We need a withdrawable low-voltage main breaker for our switchboard customers: hospitals, data centres and process plants that can't wait for a fixed breaker to be unbolted. Four poles, 600 V, 60 Hz, 5000 A with a half-rated neutral, 100 kA fault level, to UL 1066. It sits in indoor switchrooms with no fan, so keep the losses under 1,100 W. Customers can't promise a control supply, so closing and protection must work without one. One person must be able to make it ready to close within 15 seconds, with under 280 N of effort. It must trip even while somebody holds the close button, and must not be racked while closed. Plan on 10,000 operations and 1,500 breakers a year.

It goes into the cradle we already build. That has seven columns of blades at 126 mm pitch: neutral, then two a phase. The blades are 88 x 30 mm, at 122 and 222 mm above the feet. The rails are 154 mm up, for a breaker 929 mm wide over its guides. Each side has an upright slot for a 15 mm pin, centred 200 to 222 mm up. The earth jaw takes a 6 x 6 mm blade and must mate first; the control sockets on top have 12 and 6 ways at 5.08 mm. The door opening takes a 278 x 363 mm front, with IP30. Our 8 mm hexagon crank should need less than 8 N m. I want 20 mm of blade engagement when connected and at least 30 mm of air when disconnected. Stay within 480 mm high, 360 mm deep and 130 kg, which is what the lifting trucks take.

Aim for a factory cost of $6,000. We're an ordinary switchgear works with sheet metal, machining, welding, plating and plastics shops, and we buy castings, forgings, extrusions, springs, contacts and electronics locally.

---

**What the brief asks of the copper and the springs**

Each blade column carries 2500 A. A 100 kA fault peaks near 220 kA, or 110 kA a column. The contacts must close at a speed that doesn't depend on the operator, and protection must draw its power from the main current.

**Decisions**

1. **The mechanism stands in front of the poles.** Seven columns at 126 mm take 882 mm, and two 3 mm side plates make 888 mm. That leaves 20.5 mm a side within 929 mm, too little for a mechanism. Above the poles, the 480 mm limit leaves 114 mm, and the mechanism needs 218 mm between its beams. In front, poles and jaws use 199 mm of the 360 mm depth, so 161 mm remains. I use 127 mm.

2. **Seven equal pole modules.** A single casing would be an 882 x 338 mm moulding; a module's half is 141 x 338 mm, under a sixth of the area and of the press force. With 10,500 of each half a year, one pair of moulds earns its cost. The halves are BMC, with side walls of about 7.7 mm. Holes in three steel beams set the pitch, and 0.6 mm gaps take up the mouldings' scatter.

3. **Eight main fingers a module.** With one contact the whole 110 kA would pass one spot. Repulsion goes with the square of current, so eight equal paths cut the total to about an eighth. Two springs press each finger with 32 N apiece, 17 and 29 mm above its pivot. The tip is 23 mm above it, so contact force is 32 x 46 / 23 = 64 N. The finger reaches 33 mm below the pivot, so a fault current, which drives the whole finger forward, presses the tip on.

4. **A separate arcing finger.** Its tip is 53 mm above the pivot, so it touches first and parts last, and the arc spares the main tips. Open gaps are 28 mm at the main tips and 31 mm at the arcing tip. Two runners lead the arc into twelve steel plates, which split it into thirteen.

5. **Copper sized for still air.** The tightest solid section is the lower terminal's stepped nose, 88 x 9 mm: 2500 / 792 = 3.2 A/mm². The main fingers' 48 flexible ropes of 16 mm² carry 2500 / 768 = 3.3 A/mm².

6. **Two nested closing springs, charged by hand.** A motor would need the supply that we can't count on. Together the springs rise from 460 to 1350 N over 50 mm: 905 N x 0.05 m = 45 J. I estimate 15 J for the poles and 16 J for friction. The outer spring alone gives about 30 J, which leaves little or nothing over.

7. **A ratchet with the pitch of 24 teeth.** Each stroke gains two teeth, or 30°. The sixth starts at 150° and can push 43° further, which takes the crank over dead centre at 181°; a roller prop holds it 13° beyond. Charging peaks at about 30 N m with friction. A hand 125 mm above the shaft pulls 240 N, and the handle is rated for 250 N.

8. **A latched toggle between cam and main shaft.** A rigid cam drive would hold the contacts shut until the cam moved on. Here a hatchet anchors the toggle. Release it, and the roller runs off sideways wherever the cam stands, so the breaker trips free.

9. **The trip shaft runs in ball bearings.** I estimate 850 N on it in a short circuit. Nose friction is 850 x 0.17 x 5 mm = 0.72 N m, or 44 N at a 16.5 mm paddle. The 40 N actuator gives 61 N through its 22.5 to 14.75 mm rocker. Plain bushes would about double the drag to 88 N and stall it.

10. **Protection feeds itself.** Each lower terminal passes through a sensor with a measuring coil and a supply winding. The board pulses a magnet-latched actuator, which is reset by hand.

11. **A screw, a cross shaft and a gear on each side rack the breaker.** The crank is low at the front and the slots are 200 mm up. Sectors of a 40-tooth wheel on the cross shaft turn gears with the pitch of a 30-tooth one, 140 mm above it, through 133°. A drive pin at 30 mm radius travels 30 x (0.966 + 0.851) = 54.5 mm. Both sides are driven alike, so the breaker stays square.

12. **Interlocks act on the parts that move.** A bar from the main shaft blocks the racking release while the contacts are closed. While the release is in, a lever holds the trip shaft turned. The close button works through a link that drops into place only with the latch set and the contacts open. If the button is still held, the link merely rests on its stem, so the breaker can't pump.

**How the quantities choose the processes**

- Side plates, punched on the turret; beams and mechanism frames, laser-cut and bent: at 1,500 sets a year they need no press tools of their own.
- Jaws (252,000 a year) and arc plates (126,000): blanked from strip.
- Terminals: sawn from copper bar and milled.
- Contact tips: pressed, sintered and brazed.
- Pole shells, cages, jaw holders and chutes: pressed thermoset, which doesn't soften on hot copper.
- Cam, latch disc, hatchet, pawls and trip shaft: case-hardened, with the faces that set the latches and the contact pressure ground.
- Front covers: moulded polycarbonate, flame-retardant except for the clear one. Guides: glass-filled polyamide.
- Main shaft: bright bar with welded levers, straightened after welding.
- Bought: ropes, sensors, dampers, actuator, bearings, bushes, auxiliary switch, plugs and fasteners.

**Building from the poles outward**

1. Braze the tips, weld the ropes, and pin fingers and springs into the cages.
2. Lay the contacts into one shell, close it with the other and drive four screws.
3. Bolt the poles to the rear and lower beams; add tie bar, main shaft, upper beam, cross shaft and side plates.
4. Fit hangers, earth contact, sectors and guides.
5. Build the mechanism discharged on the bench, slide it between the beams and pin the toggle.
6. Fit the racking drive, jaw clusters and arc chutes.
7. Fit trip unit, control plugs, buttons and covers; then test resistance, insulation and tripping.

**Check against the brief**

- Width over guides: met, 929 mm. Height: met, 433 of 480 mm over the connector horns. Depth: met, 326 of 360 mm from clear cover to jaw tips.
- Mass: met by calculation, 116 of 130 kg.
- Ready to close within 15 seconds: six pulls at about one a second, to be tested. Force: 250 N rated, to be tested; a hand lower on the grip pulls harder. Less than 30 / 280 = 0.107 m above the shaft it passes the 280 N limit, so the grip needs a stop under the hand, which isn't in the model yet.
- Crank torque: about 4.5 N m estimated, 7 N m design load; to be tested.
- Blade engagement: met by layout; a blade 20 mm in ends 10 mm past the jaws' contact line.
- Disconnected air: met, 54.5 − 20 = 34.5 mm against 30 mm.
- Blade columns, rails, drive slots, control plugs, crank and door opening: met by layout, with one neutral column and two a phase at 126 mm, 122 and 222 mm up; ribs at 154 mm; 15 mm pins at 200 to 222 mm; 12 and 6 ways at 5.08 mm; an 8.1 mm socket; a 278 x 363 mm front.
- Works without a control supply: met for closing; protection on the sensors' own power is to be tested. Trip-free closing and the racking interlock: met by layout, to be proved on the first unit.
- 5000 A in still air: to be tested. Losses: about 7 x 135 = 945 W estimated, to be tested.
- 100 kA and UL 1066: to be tested; breaking capacity can't be settled on paper.
- 10,000 operations: to be tested. The pivots are greased but unsealed.
- IP30: missed. When connected, the position flag has swung 16 mm aside and leaves over 14 mm of its window open to the 2.5 mm probe; the window needs a clear pane. In every position the probe also passes over the top of the handle's grip and through the slot behind it into the mechanism; the slot needs a shield behind the grip. The other gaps are to be tested.
- Earth mates first: to be tested in the cradle.
- Carrying a full earth fault: missed. The 6 x 6 mm steel blade is a weak spot. It bears about 36 x 78 / √0.05 = 12.6 kA for 50 ms, not 100 kA. The cradle's jaw fixes its size. If it burns off, the frame can be left live: before release, breaker and cradle need a second earth contact that mates before the main jaws and carries the full fault. In steel that takes about 100,000 x √0.05 / 78 = 287 mm² if the fault is cleared in 50 ms, but 100,000 x √0.5 / 78 = 907 mm² if it lasts half a second, as it can when tripping is delayed or left to the breaker upstream. Still to be worked out are its place on both sides, the jaw force that holds it shut against the fault current, and the change to the cradle. The model doesn't have this second contact yet.
- Closing energy: the springs' surplus over poles and friction is only 14 J, so the contacts wipe home partly on speed already gained. Dry pivots would eat into it: their friction has to be worked out before release, and if it stalls the closing, the toggle needs lined bushes like the roller's.
- Cost: not costed; the parts list has yet to be priced against $6,000. Common pole modules, hand charging and laser-cut frames serve it.

design.py (build123d, millimetres) builds the pieces and their assembly, and ends with product, the parts list, where each made piece names the folder of its shop programs. Its other words: bodies: what moves as one, the first standing still; joins: how the copies of a body hold; joints: a tree, each at 0 in the pose drawn; stops: copies that meet at the end of a range; loops: pins that close a linkage; couples: gears, screws, belts and cables; followers: pushed along until they touch; springs: their two ends; cables: drawn only; order: each copy with the way it comes from, and how far; show: about six seconds of the product at work; yearly: how many are made in a year; spec: the ratings, loads, sizes and flows of such a product; drives: what moves each axis; tools: tool points with their payload; harnesses: wires and cables with their ends, holds and runs, cut to length. Part 1 of 6:

FILE: design.py
"""Withdrawable four-pole air circuit breaker, 600 V, 5000 A: the moving part, open, discharged and racked out.

x runs along the pole row from its middle, y back from the ribbed covers, z up from the feet.
Points of the mechanism are (y, z); angles turn from +y toward +z. Points on the front are (x, z).
"""
from math import acos, asin, atan2, copysign, cos, degrees, dist, hypot, pi, radians, sin, sqrt, tan

from build123d import *


def polar(centre, radius, angle):
    return (centre[0] + radius * cos(radians(angle)), centre[1] + radius * sin(radians(angle)))


def heading(a, b):
    return degrees(atan2(b[1] - a[1], b[0] - a[0]))


def turned(point, centre, angle):
    return polar(centre, dist(centre, point), heading(centre, point) + angle)


def seen_from(origin, point):
    return (point[0] - origin[0], point[1] - origin[1])


def knee(a, from_a, b, from_b):
    """Where two links from a and b meet, to the right of the line from a to b."""
    span = dist(a, b)
    return polar(a, from_a, heading(a, b) - degrees(acos((from_a**2 + span**2 - from_b**2) / (2 * from_a * span))))


O = (0, 0)
HANDS = (1, -1)  # right, left
DRAFT, BLEND, ROOT = 0.6, 0.8, 1.2  # of a moulding: its draft, and the rounds on its edges and in the corners of its thin walls
SHUT_OFF = 3  # the lean of an edge along which a mould's halves shut on each other
EDGE_BREAK = 0.2  # on sheet that is too long to be tumbled
PLAY = 0.1  # a running pin is this much under its hole
TIGHT = 0.02  # a dowel's hole is reamed this much under size
WELDED_EYE = 10.15  # for a 10 mm pin through two levers that are welded on in a jig
THREAD_PITCH = {3: 0.5, 4: 0.7, 5: 0.8, 6: 1, 8: 1.25}  # ISO 261 coarse
TAP_DRILL = {3: 2.5, 4: 3.3, 5: 4.2, 6: 5, 8: 6.8}
WAVE_T = 0.5  # a wave washer, pressed flat
CLINCH_HOLE, INSERT_HOLE, INSERT_L = 8.7, 4, 6  # for a clinch nut M6 and a heat-set insert M3

# Frame
PITCH = 126
POLE_X = [PITCH * k for k in range(-3, 4)]  # neutral, then two modules a phase
PHASES = ["N", "L1", "L1", "L2", "L2", "L3", "L3"]
HALF = 3.5 * PITCH
SHEET = 3
SIDE_X = HALF + SHEET
TOP = 365
POLE_FRONT, POLE_REAR = 68, 209
PLATE_REAR, PLATE_TOP = POLE_REAR + SHEET, 360
BEAM_FRONT, BEAM_H = 10, 30
UPPER_WEB, LOWER_WEB, REAR_WEB, REAR_BEAM_FRONT = 284, 66, 23, 158  # outer faces of the beams
UPPER_ROW, LOWER_ROW, REAR_ROW = 301, 51, 38  # heights of the screws in the beams
BEAM_END_SCREWS = [(22, UPPER_ROW), (42, UPPER_ROW), (22, LOWER_ROW)]
FOOT_SCREWS = [(78, REAR_ROW), (171, REAR_ROW)]
TIE_BAR, TIE_BAR_D, TIE_NOTCH_R = (201, 321), 12, 7
BOND_SCREW = (17, 216)
LIFT_BRIDGES, BRIDGE_L, BRIDGE_W, BRIDGE_H = [(103, 286), (173, 286)], 38, 15, 6
COLLAR_H, STUD_D, STUD_SINK, TIE_THREAD = 2, 12, 15, 16
LOOM_X, GROMMET_HOLE, GROMMET_BORE = 150, 15, 12  # where the sensors' leads come forward
REAR_GROMMET, LOWER_GROMMET, UPPER_GROMMETS = (LOOM_X, 42), (LOOM_X, 38), [(70, 29), (104, 29)]
LOOM_Y, LOOM_TIES = 176, [x + copysign(20, x - LOOM_X) for x in POLE_X]  # in the rear beam
GUARD_T, GUARD_FRONT, GUARD_TIES = 2, 62, [(LOOM_X, y) for y in (120, 76)]  # the strip that carries the loom under the cross shaft
GUARD_SCREWS = [(LOOM_X + s * 16, 172) for s in HANDS]
BEAM_TIE, FRAME_TIES, BRACKET_TIE = (87, 50), [(46, 158), (22, 232)], (31, 326)  # on the lower beam, right frame and connector bracket

# Pole module
SHELL_HALF, ROOM_HALF = PITCH / 2 - 0.3, 55  # the beams' holes set the pitch, and the gaps take up the mouldings' scatter
SHELL_SCREWS = [(78, 69), (78, 330), (196, 58), (200, 272)]
SHELL_POCKETS = [(73, 83, 286, 320), (196, 204, 282, 310), (196, 204, 332, 344), (73, 81, 45, 59), (188, 204, 33, 48)]  # y and z, from and to
SHELL_TONGUES = [((72, 82), (72, 155)), ((88, 74), (170, 74)), ((205, 68), (205, 102)), ((205, 142), (205, 202)), ((205, 242), (205, 264)),
                 ((200, 280), (200, 309)), ((72, 257), (72, 288))]
TONGUE_W, TONGUE_H = 2.6, 3
NUT_PLATE_L, NUT_PLATE_W, NUT_PLATE_T, NUT_WALL = 32, 14, 8, 5
LINK_WINDOW_HALF, LINK_WINDOW_Z, LEVER_WINDOW_HALF = 20, (180, 230), 12
VISOR_R, VISOR_GAP, VISOR_END, LIP_ANGLES = 149, 1.5, 104.5, (105, 113)  # about the cage's pivot
LOWER_TERMINAL_Z, UPPER_TERMINAL_Z = TERMINAL_ROWS = (122, 222)
TERMINAL_W, TERMINAL_T, TERMINAL_TAIL, TERMINAL_NECK = 88, 30, 21, 78
LOWER_TERMINAL_FRONT, REAR_WALL, TERMINAL_END = 136, 201, POLE_REAR + TERMINAL_TAIL
ROPE_SEAT, STEP_Y, STEP_R = (146.5, 116), 166, 4  # the lower terminal's step, on which the ropes stand
NECK_Y, TERMINAL_CHAMFER, TERMINAL_THREAD = (REAR_WALL - 0.5, POLE_REAR - 0.3), 1.5, 10
SENSOR_Y, SENSOR_H, SENSOR_LEAD_Y, SENSOR_CABLE_D = 176, 62, 179.5, 3
CONTACT_Y, CONTACT_Z, ARCING_Z, TIP_T, FIXED_TIP_W = 178, 220, 250, 3, 39
RUNNER_SCREWS = [(-12, 194.5), (12, 194.5)]
CAGE_PIVOT, CAGE_PIN, FINGER_PIVOT = (150, 90), (114, 205), (158, 197)  # with the contacts closed
CAGE_INNER, CAGE_OUTER, CAGE_FRONT, CAGE_BACK, CAGE_SHOULDER, CAGE_TOP = 45.6, 54, 124, 134, 215, 238
CAGE_EYE_R, CAGE_PIVOT_L, FINGER_PIN_D, FINGER_PIN_L, FINGER_PIN_FLAT = 10.5, 119.5, 10, 109.5, 4
LEAF_T, FINGER_BACK, SPRING_FLOOR, FINGER_WIPE, FINGER_TIP_W = 5, 148, 129, 8.7, 8
FINGER_T = 2 * LEAF_T  # two leaves, joined by their tip and their ropes
FINGER_FOOT, FINGER_HEEL, HEEL_R, ROPE_D, ROPE_PITCH = (157, 164), (142.5, 167), 3, 5.7, 6
FINGER_X = [(FINGER_T + PLAY) * k for k in range(-4, 5)]  # face to face, so that they bear their own pinch; the arcing finger is the middle one
MAIN_FINGER_X = [x for x in FINGER_X if x]
CONTACT_SPRING_Z = (214, 226)
CHUTE_Y, CHUTE_FOOT, CHUTE_SEAT, CHUTE_FLANGE, CHUTE_LEDGE = (88, 191), 262, 350, 358, 268
CHEEK_X, CHEEK_T, ARC_PLATE_T, FILTER_T = 41, 3, 2, 1
FILTER_Z = CHUTE_FLANGE - FILTER_T - 0.5  # it lies on the cheeks, with play under the cover
FRONT_RUNNER_Y, *ARC_PLATE_Y = [97 + 6.3 * k for k in range(13)]
ARC_TABS, ARC_TAB_H = (284, 326), 12
JAW_X, JAW_SPRING_BOW = [15 * k - 37.5 for k in range(6)], [(0.5, 35.55), (24, 31.75), (37.3, 35.2)]
JAW_REST, HOLDER_SIZE, HOLDER_CELLS = 13, 96, [(13 * k, s * 42) for k in range(-3, 4) for s in HANDS]
JAW_SCREW_X, JAW_T, JAW_SPRING_W, JAW_SPRING_T, HOLDER_FRONT, HOLDER_BRIDGE, HOLDER_FLOOR = (-30, 30), 8, 85, 0.8, 0.2, TERMINAL_TAIL + 4, 38

# Chute covers
VENT_TOP, VENT_HALF, VENT_FRONT = 366, 58, 72
VENT_SLOT_Y, VENT_SLOT_W, VENT_SLOT_X = [91 + 19.5 * k for k in range(5)], 14, (6, 44)
VENT_SCREWS = [(x, y) for x in (-50, 50) for y in (82, 139)]
CHUTE_SCREW_Y, CHUTE_SCREW_Z, VENT_SCREW_Z, CHUTE_BOSS = (79, 198), (CHUTE_FLANGE, CHUTE_FLANGE + 3), CHUTE_FLANGE + 4, 0.55
CHUTE_SCREWS = [(0, y) for y in CHUTE_SCREW_Y]

# Main shaft and pole linkage
SHAFT, SHAFT_D, SHAFT_CHAMFER = (48, 243), 25, 0.5
SHAFT_END_D, SHAFT_END_L = 18, 6.5  # its journals reach through the side plates
CAP_SPIGOT_L, CAP_FLOOR = 4.5, 1
LEVER_R, LEVER_OPEN, SHAFT_SWING = 40, -84, 48  # closed, lever and link stand 13 degrees short of dead centre
LEVER_T, LEVER_X = 5, 5.5
LEVER_PIN, LEVER_PIN_SHUT = polar(SHAFT, LEVER_R, LEVER_OPEN), polar(SHAFT, LEVER_R, LEVER_OPEN + SHAFT_SWING)
POLE_LINK = dist(LEVER_PIN_SHUT, CAGE_PIN)
CAGE_PIN_OPEN = knee(CAGE_PIVOT, dist(CAGE_PIVOT, CAGE_PIN), LEVER_PIN, POLE_LINK)
CAGE_SWING = heading(CAGE_PIVOT, CAGE_PIN_OPEN) - heading(CAGE_PIVOT, CAGE_PIN)
FINGER_PIVOT_OPEN = turned(FINGER_PIVOT, CAGE_PIVOT, CAGE_SWING)
FINGER_LEAN = CAGE_SWING - FINGER_WIPE
HANGER_X, SHAFT_L, LINER_FLANGE, LINER_PLAY, LINER_SEAT = (-313, -200, 220, 317), 2 * HALF - 7, 2.1, 0.6, 0.2
ARM_R, ARM_TIP_R, SIGNAL_ARM, BUFFER_ARM, SPRING_ARM = 24, 7, 158, 146, -110
SIGNAL_PIN, FLAG_PIN, SPRING_PIN = (polar(SHAFT, ARM_R, angle) for angle in (SIGNAL_ARM, BUFFER_ARM, SPRING_ARM))
FLAG_ARM_X, SPRING_ARM_X, INTERLOCK_ARM_X, SWITCH_ARM_X, BUFFER_ARM_X, READY_ARM_X = 15, -68.5, 80, 165, (-280, 272), -21
BUFFER_D, BUFFER_PITCH, BUFFER_HOLE, BUFFER_L, BUFFER_STROKE, BUFFER_CAP, BUFFER_NUT_T = 14, 1.5, 14.5, 50, 8, 6, 7
BUFFER_FOOT = FLAG_PIN[1] + ARM_TIP_R + BUFFER_CAP
BUFFERS = [(x + LEVER_T / 2, 28) for x in BUFFER_ARM_X]
OPENING_SPRING_X = 11  # to each side of its arm
BAR_NECK, PIN_NECK, NECK_W = 7, 3.5, 3  # the necks that take an opening spring's hooks
INTERLOCK_SLOT = (4, 10.8)  # in the beams

# Stored-energy mechanism
FRAME_T, FRAME_FRONT, FOOT_L = 4, -38, 28
RIGHT_FRAME, MIDDLE_FRAME, LEFT_FRAME, CHEEK_FACE = 28, -38, -108, -163.5  # the faces toward the cam
FOOT_SCREW_Y, FOOT_SCREW_X = (27, 51), 19
CAM_SHAFT, CAM_HEX, JOURNAL_D, JOURNAL_PLAY, CRANK_SQUARE, SQUARE_CORNERS = (0, 108), 22, 20, 0.05, 14, 18.5
CAM_T, CRANK_T, RATCHET_T, LATCH_T, CAM_FIXTURE = 10, 8, 8, 6, [(22, 8), (0, -24)]
CAM_R, CAM_LEAD, CAM_RISE, ROLLER_R, CHARGED = 42, 4, 134, 10, 194
MAIN_LINK, GUIDE_LINK, LINK_EYE_R = 86, 59.5, 9
HATCHET, HATCHET_ARM, HATCHET_RIM, HATCHET_TIP = (4, 213), 53, 38, 118
ROLLER = knee(CAM_SHAFT, CAM_R + ROLLER_R, LEVER_PIN, MAIN_LINK)
ROLLER_SHUT = knee(CAM_SHAFT, CAM_R + ROLLER_R, LEVER_PIN_SHUT, MAIN_LINK)
HATCHET_PIN = knee(HATCHET, HATCHET_ARM, ROLLER, GUIDE_LINK)
HATCHET_PIN_SET = knee(HATCHET, HATCHET_ARM, ROLLER_SHUT, GUIDE_LINK)
ROLLER_SET = knee(HATCHET_PIN_SET, GUIDE_LINK, LEVER_PIN, MAIN_LINK)
CAM_LOW = dist(CAM_SHAFT, ROLLER_SET)
CAM_LIFT = CAM_R + ROLLER_R - CAM_LOW
HATCHET_SWING = heading(HATCHET, HATCHET_PIN) - heading(HATCHET, HATCHET_PIN_SET)
TRIP_SHAFT, TRIP_TURN, PADDLE_L, PADDLE_EAR = polar(HATCHET, HATCHET_RIM, HATCHET_TIP), 18, 16.5, -17
BLADE_R, TRIP_SHAFT_D = HATCHET_RIM - 0.3, 9.99
BEARING_BORE, BEARING_RACE, BEARING_D, BEARING_W, BEARING_SEAT = 10, 12.9, 19, 5, 18.99  # ISO 15, 6800
PADDLE_X = (-16, 34)
PADDLE_END = polar(TRIP_SHAFT, PADDLE_L, -90 - TRIP_TURN / 2)  # latched
PADDLE_ANGLE = -90 + TRIP_TURN / 2  # tripped
TRIP_EAR, READY_PIN = polar(TRIP_SHAFT, PADDLE_EAR, PADDLE_ANGLE), polar(TRIP_SHAFT, PADDLE_L, PADDLE_ANGLE)
STEM_X, STEM_TIP = -13, PADDLE_END[0] - 4
BUTTON_TRAVEL = 2 * PADDLE_L * sin(radians(TRIP_TURN / 2))
BUTTON_PLATE_Y, BUTTON_TENONS = -35, (190, 216)
HATCHET_HOME = heading(HATCHET, HATCHET_PIN) + degrees(acos((BUTTON_PLATE_Y + SHEET + LINK_EYE_R - HATCHET[0]) / HATCHET_ARM))  # on the button plate, its nose 1.6 past the trip shaft
ROLLER_HOME = knee(turned(HATCHET_PIN, HATCHET, -HATCHET_HOME), GUIDE_LINK, LEVER_PIN, MAIN_LINK)
LATCH_X, DISC_R, ECCENTRIC_W = -29, 32, 8.8
CRANK_R, CRANK_X, SPRING_X, TRUNNION = 25, -122, -143, (-2.5, 256)
CRANK_PIN = polar(CAM_SHAFT, CRANK_R, -90)
SPRING_WAY, ROD_D, ROD_ROOT, ROD_L, ROD_SHOULDER, SEAT_T, TRUNNION_FLAT = heading(CRANK_PIN, TRUNNION), 10, 10.5, 158, 17, 4, 8
SPRING_FOOT, SPRING_HEAD = polar(CRANK_PIN, ROD_SHOULDER + SEAT_T, SPRING_WAY), polar(TRUNNION, -TRUNNION_FLAT - SEAT_T, SPRING_WAY)
ROD_BORE, ROD_CHAMFER, SEAT_PIN_D, SEAT_PIN_Z = 10.3, 0.7, 4, 6
SEAT_STEP = 3  # from the outer closing spring's seat to the inner one's
RATCHET_X, RATCHET_TEETH, RATCHET_R, RATCHET_ROOT = -95, 24, 32, 28
HANDLE_X, HANDLE_T, HANDLE_SWING, HANDLE_IDLE = -101.5, 6, 44, 1
TOOTH_LAND, TOOTH_SEAT, PAWL_GAP = 1.5, 3, 0.5  # degrees: a tooth's top, the floor before its face, and the room that the holding pawl drops into
PAWL_R, PAWL_REACH, HOLD_ANGLE, DRIVE_ANGLE = 46, 48, 75, -31  # the pivots lie on the teeth's tangent, so the load can't lift the pawls
HOLD_PAWL, DRIVE_PAWL = polar(CAM_SHAFT, PAWL_R, HOLD_ANGLE), polar(CAM_SHAFT, PAWL_R, DRIVE_ANGLE)
PROP_T, PROP_ARM, PROP_ROLLER_R, PROP_DOWEL, PROP_BITE, PROP_FREE, PROP_KICK = 3, 32, 7, 5, 1.9, 6.2, 17
PROP_X = (LATCH_X - 0.6 - PROP_T, LATCH_X + LATCH_T + 0.6)  # its two plates straddle the latch disc, on the holding pawl's pin
PROP_ROLLER, PROP_PEG, PROP_EAR = knee(HOLD_PAWL, PROP_ARM, CAM_SHAFT, DISC_R + PROP_ROLLER_R), (-8.5, 188), polar(HOLD_PAWL, 14, 0)
READY_X, READY_T, READY_SWING, READY_PIN_D = -20.3, 4, 21, 3
READY_TAIL, READY_EAR, CLOSE_LINK_SET = polar(HATCHET, 27, 18), polar(HATCHET, 15, 18), (STEM_TIP + 5.4, 204.5)
CLOSE_LINK_PIN, CLOSE_SLOT = turned(CLOSE_LINK_SET, HATCHET, -READY_SWING), seen_from(CLOSE_LINK_SET, PROP_PEG)
CLOSE_LINK_LEAN = heading(CLOSE_LINK_PIN, PROP_PEG) + degrees(acos(CLOSE_SLOT[0] / dist(CLOSE_LINK_PIN, PROP_PEG)))
SPRING_BAR, PAWL_POST = (-22, 195), polar(CAM_SHAFT, 58, 8)
HANDLE_POST, HATCHET_POST, PROP_POST, TRIP_POST, HOLD_POST, READY_POST = (56, 205), (30, 170), (26, 187), (24, 268), (-20, 160), (12, 260)
POST_D, POST_NECK, POST_HEAD = 4, 2.8, 3
GRIP_SCREWS = [(-45, 150), (-45, 236)]
STATE_FLAG, SPRING_FLAG, ROCKER = (-18, 264), (46, 136), (STEM_TIP - 4, 215.5)
FLAG_FACE = -49.5
ACTUATOR_X, ACTUATOR_Y, PLUNGER_STROKE = 43, (-10, 26), 8
ACTUATOR_SCREWS = [(-3, 193), (19, 193)]

# Racking gear on each side
MODULE, SECTOR_TEETH, GEAR_TEETH, GEAR_T, GEAR_GAP = 4, 40, 30, 6, 2
CROSS_SHAFT = (120, 52)
GEAR = (CROSS_SHAFT[0], CROSS_SHAFT[1] + MODULE * (SECTOR_TEETH + GEAR_TEETH) / 2)
DRIVE_PIN = polar(GEAR, 30, 15)
GEAR_BORE, GEAR_RECESS, GEAR_RECESS_DEPTH = 16, 22, 2.5
CROSS_SHOULDER, CROSS_JOURNAL, CROSS_GROOVE, CROSS_TIP = SIDE_X + GEAR_GAP, 14, (12, 1.35), 3
GUIDE_Y, GUIDE_Z, GUIDE_SKIN, GUIDE_T, GUIDE_OUT = (40, 204), (124, 168), 9, 13, 929 / 2 - SIDE_X
GUIDE_SCREWS, GUIDE_SEAT, GUIDE_STOP = [(51, 133), (193, 133)], 9.6, (86, 160)
EARTH_Y, EARTH_REACH = (27, 196), 16
EARTH_RIVET_Y, EARTH_X, EARTH_SHELF, EARTH_BLADE = (34, 162), SIDE_X + 11, 21, 6

# Racking drive
RACK_X, RACK_Z, RELEASE_X, RELEASE_D, RELEASE_TRAVEL, RELEASE_GUIDE_Y = 50, 25, 87, 14, 5, -43
RACK_D, RACK_PITCH, RACK_ROOT = 12, 3, 8.5  # ISO 2904 Tr 12 x 3
RACK_LEVER, RACK_SWING, RACK_LINK = 35, 100, 103
RACK_PIN = polar(CROSS_SHAFT, RACK_LEVER, -90 + RACK_SWING / 2)
NUT = (RACK_PIN[0] - sqrt(RACK_LINK**2 - (RACK_PIN[1] - RACK_Z) ** 2), RACK_Z)
NUT_TRAVEL, NUT_L, NUT_HALF = 2 * RACK_LEVER * sin(radians(RACK_SWING / 2)), 20, 10.8
TRAY_X, TRAY_WINGS, TRAY_FLOOR, TRAY_WAIST, TRAY_END, END_WALL_T, REAR_WALL_TOP = (4, 76), (17, 49), 11, 35, 98, 8, 43
TRAY_FRONT, TRAY_REAR = NUT[0] - NUT_TRAVEL - NUT_L / 2, NUT[0] + NUT_L / 2  # inner faces of its end walls
TRAY_SCREWS, TRAY_REAR_SCREWS = [(x, y) for x in (-11, 104) for y in (24, 42)], [(TRAY_X[0] - 12, 44.5), (TRAY_X[1] + 12, 44.5)]
LOCK_HEX, SCREW_NECK, SCREW_HEAD, CRANK_SOCKET, SOCKET_DEPTH, SCREW_TAIL, TAIL_RELIEF = 16, 15.9, 18, 8.1, 10, 10, 2
THRUST_D, THRUST_RACE, THRUST_WASHER = 26, 3, 2.75  # ISO 3031: needle cage AXK 1226 on a washer AS, and a washer LS
TEST_TRAVEL = 22  # of the nut, from the disconnected to the test position
FLAG_T, FLAG_SWING, FLAG_GUIDES = 1.5, 7, [(28, 88), (29.5, 2)]  # its pivot, and a screw that holds it down
LOCK_PLATE_Y, SCREW_RUN = TRAY_FRONT - END_WALL_T - 14, TRAY_REAR - TRAY_FRONT + END_WALL_T
LOCK_TAB_W, LOCK_TONGUE = 3, (LOCK_PLATE_Y + SHEET / 2, 43)
PILLAR_L, TRIP_LEVER = 25, (-20, 140)
TRIP_LEVER_X = RIGHT_FRAME + FRAME_T + PILLAR_L

# Ribbed covers
COVER_FOOT, COVER_DEPTH, COVER_LIP, COVER_WALL = 30, 65, 9, 3
COVER_SEAMS, SEAM_GAP = (-264, 272), 0.5
COVER_SCREW_X, COVER_SEAT = (-435, -255.5, 263.5, 435), 3.5
COVER_SCREWS = [(x, z) for x in COVER_SCREW_X for z in (LOWER_ROW, UPPER_ROW)]
RIB_PITCH, GROOVE_W, GROOVE_DEPTH, RIB_FOOT = 5.4, 2.4, 0.6, 46

# Fascia
FASCIA_MID, FASCIA_W, FASCIA_FOOT, FASCIA_Y, CROWN, WALL = -32, 278, 2, -51, 2.5, 2.5
FASCIA_X = (FASCIA_MID - FASCIA_W / 2, FASCIA_MID + FASCIA_W / 2)
FASCIA_SCREWS = [(FASCIA_MID + s * 131, z) for s in (-1, 1) for z in (LOWER_ROW + 2, UPPER_ROW)]
STRIP_TOP, CLEAR_FOOT, FASCIA_LIP, BEVEL = 47, 283, 8, 1.2
CLEAR_SCREWS = [(FASCIA_MID + s * 131.5, 322) for s in (-1, 1)]
PANEL_X, PANEL_SCREW = (-108, 17), (-70, 264)
WING_PITCH, WING_GROOVE_W, WING_GROOVE_DEPTH = 3, 1, 0.2
PANEL_PEGS, WING_PEGS = [(-65, 60), (5, 60)], [(-135, 60), (58, 60)]  # they hold the panels' feet in the fascia
RECESS_X, RECESS_Z, GRIP_Z = (-105.3, -84), (50, 276), (114, 260)
BUTTON_X, BUTTON_W, BUTTON_H, OPEN_Z, CLOSE_Z = -6, 28, 30, 230, 182
FLAG_WINDOW_Z, FLAG_WINDOW_H = (264, 129), 10
OPTION_X, KNOCKOUT_Z, RESET_Z, RESET_H = (29.5, 56.5), [(259, 270), (215, 246)], 193, 14
POSITION_WINDOW = (19, 38, 17, 35)

# Trip unit
TRIP_X, TRIP_Z, TRIP_WINDOW_FOOT, TRIP_FACE = (-155, 88), (284, 360), 292, -50
TRIP_PANEL, RATING_PLUG, TRIP_SEAM = (-82, 21, 293, 357), (-112, -86, 344, 357), -115
DIP_SWITCHES = [(-74, 340, 3), (-64, 340, 2), (-47, 340, 4), (-27, 340, 4), (-7, 340, 3), (12, 340, 3),
                (-72, 314, 3), (-47, 314, 4), (-7, 314, 3)]  # x, z, ways
TEST_BUTTON, TEST_PORT, TRIP_LAMP = (12, 319), (12, 308), (14, 299)
TRIP_FRONT_SCREWS = [(83, 355), (-150, 288.5)]
BOARD_Y, TRIP_SPLIT, TRIP_BACK = -43, -44, -16
BOARD_SCREWS = [(x, z) for x in (-138, -36, 66) for z in (296, 351)]
TRIP_MOUNTS = [(-90, UPPER_ROW), (44, UPPER_ROW)]
BOARD_T, DIP_PITCH, DIP_WORDS = 1.6, 2.54, {2: "Two", 3: "Three", 4: "Four"}
DIP_H, SLIDER_W, SLIDER_L, SLIDER_SUNK = 5.8, 1.4, 2, 1
SENSOR_SOCKET, ACTUATOR_SOCKET, SUPPLY_SOCKET = (50, 335), (76, 335), (-128, 331)  # on the board's back
PLUG_WINDOWS = [(28, 84, 324, 346), (-142, -114, 320, 342)]
RATING_SOCKET, SOCKET_H, RESISTOR_D, RESISTOR_PITCH = (sum(RATING_PLUG[:2]) / 2, sum(RATING_PLUG[2:]) / 2), 3, 2.5, 4 * DIP_PITCH

# Secondary connector
CARRIER_Z, CARRIER_Y, CARRIER_NOTCH = (367, 404), (3, 71), (-123, 21)
CARRIER_STEP, CARRIER_BAY, CARRIER_SLOTS = (-71, 12), (-58, 10, 47), (-58, -12)
HORN_IN, HORN_OUT, HORN_TOP = 139.5, 151, 430  # from the fascia's middle
HORN_PLATE_T, HORN_PLATE_H, HORN_WAIST, BRACKET_FRONT = 1.5, 20, 23, 1
HORN_SCREWS, RAIL_SCREWS = [(31, 384), (31, 408)], [(22, 354), (38, 354)]
CARRIER_SCREWS = [(-108, 14), (92, 14)]
BRACKET_SCREWS = [(FASCIA_MID + s * 164, y) for s in (-1, 1) for y in (24, 38)]
PLUG_X, PLUG_W, PLUG_H, PLUG_BACK, PLUG_PITCH = 50, 64, 20, 46, 5.08
TRIP_PLUG_X, TRIP_PLUG_W, TRIP_PLUG_H = -147.5, 38, 33
SWITCH_SCREWS = [(SWITCH_ARM_X + 2.5 + s * 16, 40) for s in (-1, 1)]


# Sketches and features

def outline(*corners):
    """A polygon; a corner's third figure is its radius."""
    with BuildSketch() as sketch:
        area = sum(a[0] * b[1] - b[0] * a[1] for a, b in zip(corners, corners[1:] + corners[:1]))
        Polygon(*[c[:2] for c in (corners if area > 0 else corners[::-1])], align=None)
        for radius in sorted({c[2] for c in corners if len(c) > 2}):
            fillet([v for v in sketch.vertices() if any(dist((v.X, v.Y), c[:2]) < 1e-6 for c in corners if c[2:] == (radius,))], radius)
    return sketch.sketch


def rect(u0, u1, v0, v1, radius=0):
    with BuildSketch() as sketch, Locations(((u0 + u1) / 2, (v0 + v1) / 2)):
        if radius:
            RectangleRounded(abs(u1 - u0), abs(v1 - v0), radius)
        else:
            Rectangle(abs(u1 - u0), abs(v1 - v0))
    return sketch.sketch


def window(centre, width, height, radius=0):
    return rect(centre[0] - width / 2, centre[0] + width / 2, centre[1] - height / 2, centre[1] + height / 2, radius)


def discs(diameter, *centres):
    with BuildSketch() as sketch, Locations(*(centres or [O])):
        Circle(diameter / 2)
    return sketch.sketch


def hexagon(across_flats):
    with BuildSketch() as sketch:
        RegularPolygon(across_flats / 2, 6, major_radius=False)
    return sketch.sketch


def lever(*eyes):
    """Circles (u, v, radius), each joined to the next by their common tangents."""
    with BuildSketch() as sketch:
        for a, b in zip(eyes, eyes[1:]):
            way, spread = heading(a, b), degrees(acos((a[2] - b[2]) / dist(a[:2], b[:2])))
            with BuildLine():
                back = ThreePointArc(*[polar(a, a[2], way + turn) for turn in (spread, 180, -spread)])
                tip = ThreePointArc(*[polar(b, b[2], way + turn) for turn in (-spread, 0, spread)])
                Line(back @ 1, tip @ 0)
                Line(tip @ 1, back @ 0)
            make_face()
    return sketch.sketch


def profile(*shapes, less=(), within=None):
    with BuildSketch() as sketch:
        for shape in shapes:
            add(shape)
        for shape in less:
            add(shape, mode=Mode.SUBTRACT)
        if within:
            add(within, mode=Mode.INTERSECT)
    return sketch.sketch


def wedge(start, end, centre=O, reach=300):
    return outline(centre, *[polar(centre, reach, start + (end - start) * k / 4) for k in range(5)])


def bent(thickness, *path, radius=None):
    """The section of a strip along its middle line, with an inner radius of one thickness unless given."""
    radius = radius or thickness
    ways = [heading(a, b) for a, b in zip(path, path[1:])]
    sides = {1: [], -1: []}
    for point, before, after in zip(path, ways[:1] + ways, ways + ways[-1:]):
        turn = (after - before + 180) % 360 - 180
        for hand, corners in sides.items():
            corner = polar(point, thickness / 2 / cos(radians(turn / 2)), before + turn / 2 + 90 * hand)
            corners.append((*corner, radius + thickness * (turn * hand < 0)) if abs(turn) > 1e-6 else corner)
    return outline(*sides[-1], *sides[1][::-1])


def prism(sketch, start, end, axis="z", draft=0):
    """The sketch drawn out along an axis, narrowing toward its end. It lies in (y, z), (x, z) or (x, y)."""
    plane, sense = {"x": (Plane.YZ, 1), "y": (Plane.XZ, -1), "z": (Plane.XY, 1)}[axis]
    solid = extrude(sketch, amount=abs(end - start), dir=(0, 0, 1), taper=draft, clean=False, mode=Mode.PRIVATE)
    if sense * (end - start) < 0:
        solid = solid.mirror(Plane.XY)
    return solid.move(plane.offset(sense * start).location)


def pad(sketch, start, end, axis="z", draft=0):
    add(prism(sketch, start, end, axis, draft))


def cut(sketch, start, end, axis="z", draft=0):
    add(prism(sketch, start, end, axis, draft), mode=Mode.SUBTRACT)


def trim(sketch, start, end, axis="z", draft=0):
    add(prism(sketch, start, end, axis, draft), mode=Mode.INTERSECT)


def hollow(sketch, start, end, axis="z", radius=ROOT, draft=DRAFT):
    """The room that a mould's core leaves: drafted, and rounded about its floor."""
    rooms = prism(sketch, start, end, axis, draft).solids()
    return Part([room.fillet(radius, edges_at(room, end, axis)) for room in rooms])


def pocket(sketch, start, end, axis="z", radius=ROOT):
    add(hollow(sketch, start, end, axis, radius), mode=Mode.SUBTRACT)


def edges_at(shape, level, axis="z"):
    """The edges that lie in one plane across the axis."""
    k = "xyz".index(axis)
    return shape.edges().filter_by(lambda edge: all(abs(tuple(edge @ share)[k] - level) < 1e-3 for share in (0, 0.3, 1)))


def round_roots(part, within, level, axis="z", radius=BLEND):
    """Fillets the feet of the bosses and ribs that stand on one level, inside a sketch."""
    zones = prism(within, level - 1, level + 1, axis).solids()
    fillet([edge for edge in edges_at(part, level, axis) if any(zone.is_inside(edge @ 0.5) for zone in zones)], radius)


def tap(d, centres, start, end, axis="z"):
    """Blind threads, drilled three pitches deeper."""
    cut(discs(d, *centres), start, end, axis)
    cut(discs(TAP_DRILL[d], *centres), start, end + copysign(3 * THREAD_PITCH[d], end - start), axis)


def plate(thickness, *shapes, less=()):
    with BuildPart() as part:
        extrude(profile(*shapes, less=less), amount=thickness, dir=(0, 0, 1))
    return part.part


def spindle(start, *steps, lead_in=0.4):
    """A turned piece along z from start, in steps of (diameter, length), with both ends chamfered."""
    with BuildPart() as part:
        for diameter, length in steps:
            pad(discs(diameter), start, start + length)
            start += length
        rims = part.edges().filter_by(GeomType.CIRCLE).sort_by(Axis.Z)
        chamfer([rims[0], rims[-1]], lead_in)
    return part.part


def tube(outside, bore, length):
    return plate(length, discs(outside), less=[discs(bore)])


def deburred(sheet):
    """A bent sheet with the edges of its outline and slots broken on both sides, except in its reliefs and closed corners."""
    with BuildPart() as part:
        add(sheet)
        beside = {}
        for face in part.faces():
            for edge in face.edges():
                beside.setdefault(edge, []).append(face)
        skin, rim = part.faces().sort_by(SortBy.AREA)[-2:], []
        for face in skin:
            rim += [edge for slot in face.inner_wires() if slot.edges().filter_by(GeomType.LINE) for edge in slot.edges()]
            for edge in face.outer_wire().edges():
                other, middle = next(f for f in beside[edge] if f != face), edge @ 0.5
                if other.normal_at(middle).dot(face.normal_at(middle)) > 0.99:
                    if other not in skin:
                        skin.append(other)
                elif edge.length > 4 * SHEET and not part.solid().is_inside(middle + other.normal_at(middle)):
                    rim.append(edge)
        chamfer(rim, EDGE_BREAK)
    return part.part


def mirrored(piece, about=Plane.YZ):
    with BuildPart() as part:
        add(piece)
        mirror(about=about, mode=Mode.REPLACE)
    return part.part


# Standard parts

CLIPS = {6: (12, 0.7), 8: (16, 1), 12: (23, 1.3)}  # DIN 6799 by groove: outside, thickness


def make_cap_screw(d, length):
    """ISO 4762."""
    head, key = {5: (8.5, 4), 6: (10, 5)}[d]
    with BuildPart() as part:
        add(spindle(-length, (d, length), (head, d), lead_in=0.5))
        cut(hexagon(key), d, 0.45 * d)
    return part.part


def make_pole_screw():
    """ISO 4017 M8 x 16."""
    with BuildPart() as part:
        pad(hexagon(13), 0, 5.3)
        pad(discs(8), 0, -16)
    return part.part


def make_button_screw(d, length):
    """ISO 7380."""
    head, key = {4: (7.6, 2.5), 5: (9.5, 3), 6: (10.5, 4), 8: (14, 5)}[d]
    height = 0.55 * d
    with BuildPart() as part:
        with BuildSketch(Plane.XZ):
            with BuildLine():
                Polyline((0.36 * d, height), (0, height), (0, -length), (d / 2, -length), (d / 2, 0), (head / 2, 0), (head / 2, 0.15 * height))
                RadiusArc((0.36 * d, height), (head / 2, 0.15 * height), 0.6 * head)
            make_face()
        revolve(axis=Axis.Z)
        cut(hexagon(key), height, 0.35 * height)
    return part.part


def make_pan_screw(d, length):
    """ISO 7045, or a pointed tapping screw with the same head."""
    head, height = {2.9: (5.5, 2.4), 3: (5.6, 2.4), 3.5: (6.6, 2.9), 4: (8, 3.1), 4.2: (8, 3.5), 4.8: (9.1, 4)}[d]
    point = (0.1 * d, 0.8 * d) if d % 1 else (0.38 * d, 0.12 * d)
    with BuildPart() as part:
        half = outline((0, -length), (point[0], -length), (d / 2, point[1] - length), (d / 2, 0), (head / 2, 0), (head / 2, height, 0.55 * height), (0, height))
        revolve(Plane.XZ * half, axis=Axis.Z)
        cut(profile(window(O, 0.9 * d, 0.22 * d), window(O, 0.22 * d, 0.9 * d)), height, 0.45 * height)
    return part.part


def make_shoulder_screw(length):
    """Shoulder 6 with a thread M5 x 4 below z = 0."""
    with BuildPart() as part:
        add(spindle(-4, (5, 4), (6 - PLAY, length), (10, 3)))
        cut(hexagon(3), length + 3, length + 0.8)
    return part.part


def make_lever_pillar():
    """A hexagon spacer with a stud M5 below z = 0 and a thread M5 in its top."""
    with BuildPart() as part:
        pad(hexagon(10), 0, PILLAR_L)
        pad(discs(5), 0, -6)
        cut(discs(5), PILLAR_L, PILLAR_L - 8)
    return part.part


def make_nut(d):
    """ISO 4032."""
    flats, height = {5: (8, 4.7), 6: (10, 5.2)}[d]
    return plate(height, hexagon(flats), less=[discs(d)])


def make_lock_nut():
    """ISO 7040 M6."""
    with BuildPart() as part:
        add(make_nut(6))
        add(tube(9, 6, 7))
    return part.part


def make_wave_washer():
    """DIN 137 for M5; it keeps a screw tight on a warm moulding."""
    return tube(10, 5.3, WAVE_T)


def make_clinch_nut():
    """M6; its shank stands below z = 0."""
    with BuildPart() as part:
        pad(discs(11), 0, 4)
        pad(discs(CLINCH_HOLE), 0, -0.9)
        cut(discs(6), -0.9, 4)
    return part.part


def make_insert():
    """Heat-set, M3."""
    with BuildPart() as part:
        pad(profile(discs(INSERT_HOLE), less=[discs(3)]), 0, -INSERT_L)
    return part.part


def make_clip(groove):
    outside, thickness = CLIPS[groove]
    return plate(thickness, discs(outside), less=[discs(groove), wedge(-40, 40)])


def make_rivet(d, grip):
    with BuildPart() as part:
        add(spindle(-grip - 0.6 * d, (1.75 * d, 0.6 * d), (d, grip), (1.75 * d, 0.6 * d), lead_in=0.5 * d))
    return part.part


def make_dowel(d, length):
    return spindle(0, (d, length), lead_in=0.1 * d)


def make_spring_post(length):
    """DIN 1469 grooved pin with a neck for a spring's hook."""
    return spindle(0, (POST_D, length - POST_HEAD - 1), (POST_NECK, 2), (POST_D, POST_HEAD - 1))


def make_bush():
    """ISO 3547 flanged bush 20 x 23 x 11.5."""
    with BuildPart() as part:
        add(spindle(-1.5, (30, 1.5), (23, 10)))
        cut(discs(JOURNAL_D), -1.5, 10)
    return part.part


def make_bearing_inner_ring():
    return tube(BEARING_RACE, BEARING_BORE, BEARING_W)


def make_bearing_outer_ring():
    with BuildPart() as part:
        add(spindle(0, (BEARING_D, BEARING_W), lead_in=0.3))
        cut(discs(BEARING_RACE + 2 * PLAY), 0, BEARING_W)
    return part.part


def make_buffer():
    """An oil damper with a threaded case. It brakes the opening contacts without throwing them back, and its end is the main shaft's stop."""
    with BuildPart() as part:
        add(spindle(0, (BUFFER_D, BUFFER_L), lead_in=0.8))
        cut(discs(5.1), 0, 3 * BUFFER_STROKE)
    return part.part


def make_buffer_plunger():
    return spindle(-BUFFER_CAP, (12, BUFFER_CAP), (5, 2.5 * BUFFER_STROKE))


def make_buffer_nut():
    """ISO 8675 M14 x 1.5."""
    return plate(BUFFER_NUT_T, hexagon(21), less=[discs(BUFFER_D)])


def make_grommet():
    with BuildPart() as part:
        add(spindle(-2, (GROMMET_HOLE + 3, 2), (GROMMET_HOLE, SHEET), (GROMMET_HOLE + 3, 2), lead_in=1))
        cut(discs(GROMMET_BORE), -2, SHEET + 2)
    return part.part


def make_coil_spring(outside, wire, ends):
    return tube(outside, outside - 2 * wire, round(dist(*ends), 2))


def make_tension_spring(outside, wire, ends):
    """The coils as a tube, and an open hook at each end; the fitted length ends at the middle of the hooks' wire."""
    length, radius = round(dist(*ends), 2), (outside - wire) / 2
    with BuildPart() as part:
        with BuildLine(Plane.XZ) as hook:
            ThreePointArc((radius, radius), O, (-radius, radius))
            Line((-radius, radius), (-radius, 2 * radius))
        with BuildSketch(Plane.XY.offset(radius)), Locations((radius, 0)):
            Circle(wire / 2 - 0.01)
        sweep(path=hook.line)
        split(bisect_by=Plane.XY)
        pad(profile(discs(outside), less=[discs(outside - 2 * wire)]), 2 * radius, length / 2)
        mirror(about=Plane.XY.offset(length / 2))
    return part.part


# Frame

def side_plate():
    """Its inner face is z = 0."""
    with BuildPart() as part:
        pad(outline((4, 34, 2), (32, 34, 2), (32, 18, 3), (47, 0, 2), (200, 0, 3), (PLATE_REAR, 12, 3),
                    (PLATE_REAR, PLATE_TOP, 9), (COVER_DEPTH, PLATE_TOP), (4, PLATE_TOP - 3, 2)), 0, SHEET)
        for openings in (discs(22, SHAFT), discs(5, BOND_SCREW),
                         # fixing holes for optional interlocks and position contacts
                         discs(6, (34, 320), (68, 346), (155, 90)), discs(4, (17, 338), (25, 338), (45, 338), (55, 338), (9, 61), (9, 46), (121, 300)),
                         rect(7, 13, 314, 326, 1), rect(43, 52, 353, 362, 1), rect(22, 27, 264, 280, 1), rect(167, 171, 72, 88, 1),
                         outline((123, 260, 0.8), (130, 249, 0.8), (137, 260, 0.8))):  # the arrow that the racking gear is timed to
            cut(openings, 0, SHEET)
        chamfer(part.faces().filter_by(Axis.Z).edges(), EDGE_BREAK)
        for y, z in LIFT_BRIDGES:
            ramp = [(BRIDGE_L / 2 + SHEET, SHEET / 2), (BRIDGE_L / 2, SHEET / 2), (BRIDGE_L / 2 - BRIDGE_H, SHEET / 2 + BRIDGE_H)]
            cut(window((y, z), BRIDGE_L, BRIDGE_W), 0, SHEET)
            bridge = prism(bent(SHEET, *[(y - u, v) for u, v in ramp], *[(y + u, v) for u, v in ramp[::-1]], radius=0.5), z - BRIDGE_W / 2, z + BRIDGE_W / 2, "y").solid()
            add(bridge.chamfer(EDGE_BREAK, None, bridge.faces().filter_by(Axis.Y).edges()))
        pad(discs(6 + SHEET, *GUIDE_SCREWS), SHEET, SHEET + COLLAR_H)  # drawn collars lengthen the threads and locate the guide block
        for openings in (discs(23, CROSS_SHAFT), discs(STUD_D, GEAR), discs(9, TIE_BAR),
                         discs(6.6, *BEAM_END_SCREWS, FOOT_SCREWS[1]), discs(6, *GUIDE_SCREWS, FOOT_SCREWS[0])):
            cut(openings, 0, SHEET + COLLAR_H)
        with Locations((*GEAR, 0)):
            Cone(STUD_SINK / 2, STUD_D / 2, (STUD_SINK - STUD_D) / 2, align=(Align.CENTER, Align.CENTER, Align.MIN), mode=Mode.SUBTRACT)
    return part.part


def make_right_side_plate():
    return side_plate()


def make_left_side_plate():
    return mirrored(side_plate(), Plane.XY)


def beam(front, rear, web, up, end_screws):
    """A channel between the side plates, with a tab for clinch nuts at each end; its flanges point up or down from the web."""
    mid, rim, root = web + up * SHEET / 2, web + up * BEAM_H, HALF - 2 * SHEET
    with BuildPart() as part:
        pad(bent(SHEET, (front + SHEET / 2, rim), (front + SHEET / 2, mid), (rear - SHEET / 2, mid), (rear - SHEET / 2, rim)), -HALF + 0.5, HALF - 0.5, "x")
        for s in (-1, 1):
            cut(rect(s * (root - SHEET), s * HALF, web, web + up * 2.5 * SHEET), front, rear, "y")
            pad(bent(SHEET, (s * (root - 10), mid), (s * (HALF - SHEET / 2), mid), (s * (HALF - SHEET / 2), rim)), front + 2 * SHEET, end_screws[-1][0] + 11, "y")
            pad(rect(front + SHEET + 0.5, end_screws[0][0], web + up * 2.25 * SHEET, rim), s * (HALF - SHEET), s * HALF, "x")
        cut(discs(CLINCH_HOLE, *end_screws), -HALF, HALF, "x")
    return part.part


def tie_slots(*centres, turn=0):
    """A cable tie goes round the bar between each pair."""
    with BuildSketch() as sketch, Locations(*[Pos(*centre) * Rot(0, 0, turn) for centre in centres]), GridLocations(7.5, 0, 2, 1):
        RectangleRounded(3, 6, 1)
    return sketch.sketch


def foot_screws(face, hand):
    return [(face + hand * FOOT_SCREW_X, y) for y in FOOT_SCREW_Y]


FRAME_SCREWS = foot_screws(RIGHT_FRAME, 1) + foot_screws(MIDDLE_FRAME, -1) + foot_screws(LEFT_FRAME, -1)
CHEEK_SCREWS = foot_screws(CHEEK_FACE - FRAME_T, 1)
HANGER_SCREWS = [screw for x in HANGER_X for screw in foot_screws(x, -1)]


def upper_beam():
    with BuildPart() as part:
        add(beam(BEAM_FRONT, POLE_FRONT, UPPER_WEB, 1, BEAM_END_SCREWS[:2]))
        cut(discs(9, *[(x, UPPER_ROW) for x in POLE_X]), POLE_FRONT - SHEET, POLE_FRONT, "y")
        cut(discs(4, *[(x, UPPER_ROW) for x in COVER_SCREW_X], *FASCIA_SCREWS[1::2], *TRIP_MOUNTS), BEAM_FRONT, BEAM_FRONT + SHEET, "y")
        for openings in (discs(6.6, *FRAME_SCREWS, *CHEEK_SCREWS, *HANGER_SCREWS), discs(5, *BRACKET_SCREWS), discs(BUFFER_HOLE, *BUFFERS), discs(4.5, *SWITCH_SCREWS),
                         window((RELEASE_X, SIGNAL_PIN[0]), *INTERLOCK_SLOT), discs(GROMMET_HOLE, *UPPER_GROMMETS)):
            cut(openings, UPPER_WEB, UPPER_WEB + SHEET)
    return part.part


def make_upper_beam():
    return deburred(upper_beam())


def lower_beam():
    with BuildPart() as part:
        add(beam(BEAM_FRONT, POLE_FRONT, LOWER_WEB, -1, BEAM_END_SCREWS[2:]))
        cut(discs(9, *[(x, LOWER_ROW) for x in POLE_X]), POLE_FRONT - SHEET, POLE_FRONT, "y")
        cut(discs(4, *[(x, LOWER_ROW) for x in COVER_SCREW_X], *FASCIA_SCREWS[::2]), BEAM_FRONT, BEAM_FRONT + SHEET, "y")
        for openings in (discs(6.6, *FRAME_SCREWS), discs(CLINCH_HOLE, *TRAY_SCREWS), window((RELEASE_X, SIGNAL_PIN[0]), *INTERLOCK_SLOT), discs(GROMMET_HOLE, LOWER_GROMMET),
                         tie_slots(BEAM_TIE, turn=90)):
            cut(openings, LOWER_WEB - SHEET, LOWER_WEB)
    return part.part


def make_lower_beam():
    return deburred(lower_beam())


def rear_beam():
    with BuildPart() as part:
        add(beam(REAR_BEAM_FRONT, PLATE_REAR, REAR_WEB, 1, FOOT_SCREWS[1:]))
        cut(discs(9, *[(x, REAR_ROW) for x in POLE_X]), POLE_REAR, PLATE_REAR, "y")
        cut(profile(discs(GROMMET_HOLE, REAR_GROMMET), discs(CLINCH_HOLE, *TRAY_REAR_SCREWS)), REAR_BEAM_FRONT, REAR_BEAM_FRONT + SHEET, "y")
        cut(profile(tie_slots(*[(x, LOOM_Y) for x in LOOM_TIES], turn=90), discs(4, *GUARD_SCREWS)), REAR_WEB, REAR_WEB + SHEET)
    return part.part


def make_rear_beam():
    return deburred(rear_beam())


def make_loom_guard():
    """Screwed under the rear beam; it keeps the sensors' loom off the cross shaft and off the cradle's floor."""
    screw_y = GUARD_SCREWS[0][1]
    half = [(11, GUARD_FRONT, 4), (11, screw_y - 24, 4), (23, screw_y - 8, 4), (23, screw_y + 10, 4)]
    strip = outline(*[(LOOM_X + s * u, y, radius) for s in HANDS for u, y, radius in half[::s]])
    return plate(GUARD_T, strip, less=[discs(4.5, *GUARD_SCREWS), tie_slots(*GUARD_TIES)])


def make_tie_bar():
    with BuildPart() as part:
        pad(discs(TIE_BAR_D), -HALF, HALF)
        for s in (-1, 1):
            tap(8, [O], s * HALF, s * (HALF - TIE_THREAD))
    return part.part


def make_earth_bracket():
    front, rear = EARTH_Y
    with BuildPart() as part:
        pad(bent(2, (1, 47), (1, EARTH_SHELF + 1), (EARTH_REACH, EARTH_SHELF + 1)), front, rear, "y")
        trim(outline((front, 0), (rear, 0), (rear, 34, 3), (180, 47, 5), (front, 47, 12)), 0, EARTH_REACH, "x")
        trim(outline((0, front), (EARTH_REACH, front, 4), (EARTH_REACH, rear, 4), (0, rear)), 0, 47)
        cut(discs(34, CROSS_SHAFT), 0, 2, "x")
        cut(discs(6.6, *FOOT_SCREWS), 0, 2, "x")
        cut(discs(3.1, *[(EARTH_X - SIDE_X, y) for y in EARTH_RIVET_Y]), EARTH_SHELF, EARTH_SHELF + 2)
    return part.part


def make_earth_blade():
    """Slides into the cradle's earth jaw before the main jaws touch."""
    with BuildPart() as part:
        pad(outline((-4, 0, 2), (-4, -EARTH_BLADE, 2), (168, -EARTH_BLADE), (180, -2), (180, 0)), -EARTH_BLADE / 2, EARTH_BLADE / 2, "x")
        cut(discs(3.1, *[(0, y) for y in EARTH_RIVET_Y]), -EARTH_BLADE, 0)
    return part.part


# Pole module; its pieces stand about the module's middle plane

def shell_outline():
    """The tie bar is laid into the notch from behind."""
    body = outline((POLE_FRONT, 41), (86, 41), (86, 70, 3), (183, 70, 3), (183, 27), (POLE_REAR, 27, 3), (POLE_REAR, TOP), (POLE_FRONT, TOP))
    return profile(body, less=[lever((*TIE_BAR, TIE_NOTCH_R), (POLE_REAR + 5, TIE_BAR[1], TIE_NOTCH_R))])


def shell_notch():
    return rect(POLE_FRONT - 2, 77, PLATE_TOP, TOP + 2)


SHELF = UPPER_TERMINAL_Z - TERMINAL_T / 2 - 0.6

def shell_room():
    """A lip stands over the cage's visor and a sill under its foot. With the cage they wall the arc's gas off from the link window, so that it leaves by the chute."""
    tip, root = (polar(CAGE_PIVOT, VISOR_R + VISOR_GAP, angle) for angle in LIP_ANGLES)
    sill, lip = [(118, 78, 4), (126, 91, 1.5), (144, 78, 4)], [(76, 257, 4), (92, 241, 5), (110, 239, 1), (*tip, 1), (*root, 3), (76, 244, 3)]
    rear = [(170, 78, 4), (170, 161, 3), (REAR_WALL, 161, 4), (REAR_WALL, SHELF - 8, 4), (186, SHELF - 8, 3), (186, SHELF, 2), (REAR_WALL, SHELF, 4), (REAR_WALL, 256, 4)]
    chimney = [(CHUTE_Y[1], 256, 3), (CHUTE_Y[1], TOP + 5, 4), (CHUTE_Y[0], TOP + 5, 4), (CHUTE_Y[0], 286, 3), (76, 274, 4)]
    return outline((76, 78, 4), *sill, *rear, *chimney, *lip, (76, 184, 4), (80, LINK_WINDOW_Z[0], 2), (80, 163, 2), (76, 156, 4))


def shell_mouths():
    """A frame round each of the shell's windows, whose edges lean for the mould to shut on."""
    front, rear = (POLE_FRONT - 6, POLE_FRONT + 6), (POLE_REAR - 6, POLE_REAR + 6)
    chute = outline((front[0], TOP - 4.5), (CHUTE_Y[0], TOP - 4.5), (CHUTE_Y[1], CHUTE_SEAT - 3.5), (rear[1], CHUTE_SEAT - 3.5), (rear[1], TOP + 6), (front[0], TOP + 6))
    frames = [(rect(*front, 157, LINK_WINDOW_Z[1] + 2), LINK_WINDOW_HALF), (rect(*front, LINK_WINDOW_Z[0], 253), LEVER_WINDOW_HALF), (chute, VENT_HALF + 0.5),
              *[(rect(*rear, z - TERMINAL_T / 2 - 3, z + TERMINAL_T / 2 + 3), TERMINAL_NECK / 2) for z in TERMINAL_ROWS]]
    return [prism(frame, 0, half + 0.6, "x", SHUT_OFF) for frame, half in frames]


def shell_screw_ways():
    """For the pole screws: a little under half round, so that their edges lean too."""
    return [prism(discs(9.2, (-0.3, z)), face - inward * 5, face + inward * 15, "y") & prism(window((face + inward * 8, z), 24, 12), 0, 6, "x", SHUT_OFF) for face, inward, z in POLE_NUTS]


def pole_shell():
    """The right half, open toward x = 0."""
    with BuildPart() as part:
        pad(shell_outline(), 0, SHELL_HALF, "x", DRAFT)
        under_skin = prism(rect(POLE_FRONT + 0.8, POLE_REAR - 0.8, 0, TOP - 0.8), SHELL_HALF, 0, "x", DRAFT)
        for mouth in shell_mouths():
            add(mouth - under_skin, mode=Mode.SUBTRACT)
        pocket(shell_room(), 0, ROOM_HALF, "x", 2)
        cut(rect(REAR_WALL - 6, REAR_WALL, SHELF, SHELF + 6), 0, TERMINAL_W / 2 + 0.5, "x", DRAFT)  # for the upper terminal's shoulder
        pocket(rect(VENT_FRONT - 1, POLE_REAR + 5, CHUTE_SEAT - 0.6, TOP + 5, 2.3), 0, VENT_HALF + 0.5, "x", 1.5)
        cut(shell_notch(), SHELL_HALF, SHELL_HALF - 2, "x", DRAFT)
        pocket(rect(SENSOR_Y - 0.8, REAR_WALL, LOWER_TERMINAL_Z - SENSOR_H / 2 - 0.8, LOWER_TERMINAL_Z + SENSOR_H / 2 + 0.8, 3), 0, ROOM_HALF, "x", 2)
        pocket(rect(SENSOR_Y, REAR_WALL, 76, 84, 3), 0, ROOM_HALF, "x", 2)
        pocket(profile(*[rect(*sides, 2.5) for sides in SHELL_POCKETS]), SHELL_HALF, NUT_PLATE_L / 2 + 5, "x", 1.5)
        cut(profile(rect(POLE_FRONT - 2, 82, *LINK_WINDOW_Z), outline((POLE_FRONT - 2, 157), (74.5, 167), (74.5, 185), (POLE_FRONT - 2, 185))), 0, LINK_WINDOW_HALF, "x", DRAFT)
        cut(outline((POLE_FRONT - 2, 225), (84, 225), (84, 235), (POLE_FRONT - 2, 253)), 0, LEVER_WINDOW_HALF, "x", DRAFT)
        for z in TERMINAL_ROWS:
            cut(window((REAR_WALL + 4, z), 14, TERMINAL_T + 0.9), 0, TERMINAL_NECK / 2 + 0.1, "x", DRAFT)
        cut(window((173, LOWER_TERMINAL_Z), 12, TERMINAL_T + 1), 0, TERMINAL_W / 2 + 0.2, "x", DRAFT)
        pocket(discs(10.2, CAGE_PIVOT), ROOM_HALF, ROOM_HALF + 5, "x", 0.5)
        pad(profile(discs(16, CAGE_PIVOT), less=[discs(10.2, CAGE_PIVOT)]), ROOM_HALF, ROOM_HALF - 0.5, "x")  # keeps the cage off the rounded corners
        for face, inward, z in POLE_NUTS:
            pocket(window((face + inward * (NUT_WALL + NUT_PLATE_T / 2 + 0.2), z), NUT_PLATE_T + 0.7, NUT_PLATE_W + 2, 1), 0, NUT_PLATE_L / 2 + 0.8, "x", 0.7)
        add(shell_screw_ways(), mode=Mode.SUBTRACT)
        for y in CHUTE_SCREW_Y:
            cut(rect(y - 4.2, y + 4.2, CHUTE_SEAT - 11.1, CHUTE_SEAT - 5.95), 0, 4.8, "x", DRAFT)
            cut(discs(5.6, (0, y)), CHUTE_SEAT, CHUTE_SEAT - 14)
        cut(discs(6, (0, SENSOR_LEAD_Y)), 66, 94)  # way out for the sensor's leads
    return part.part
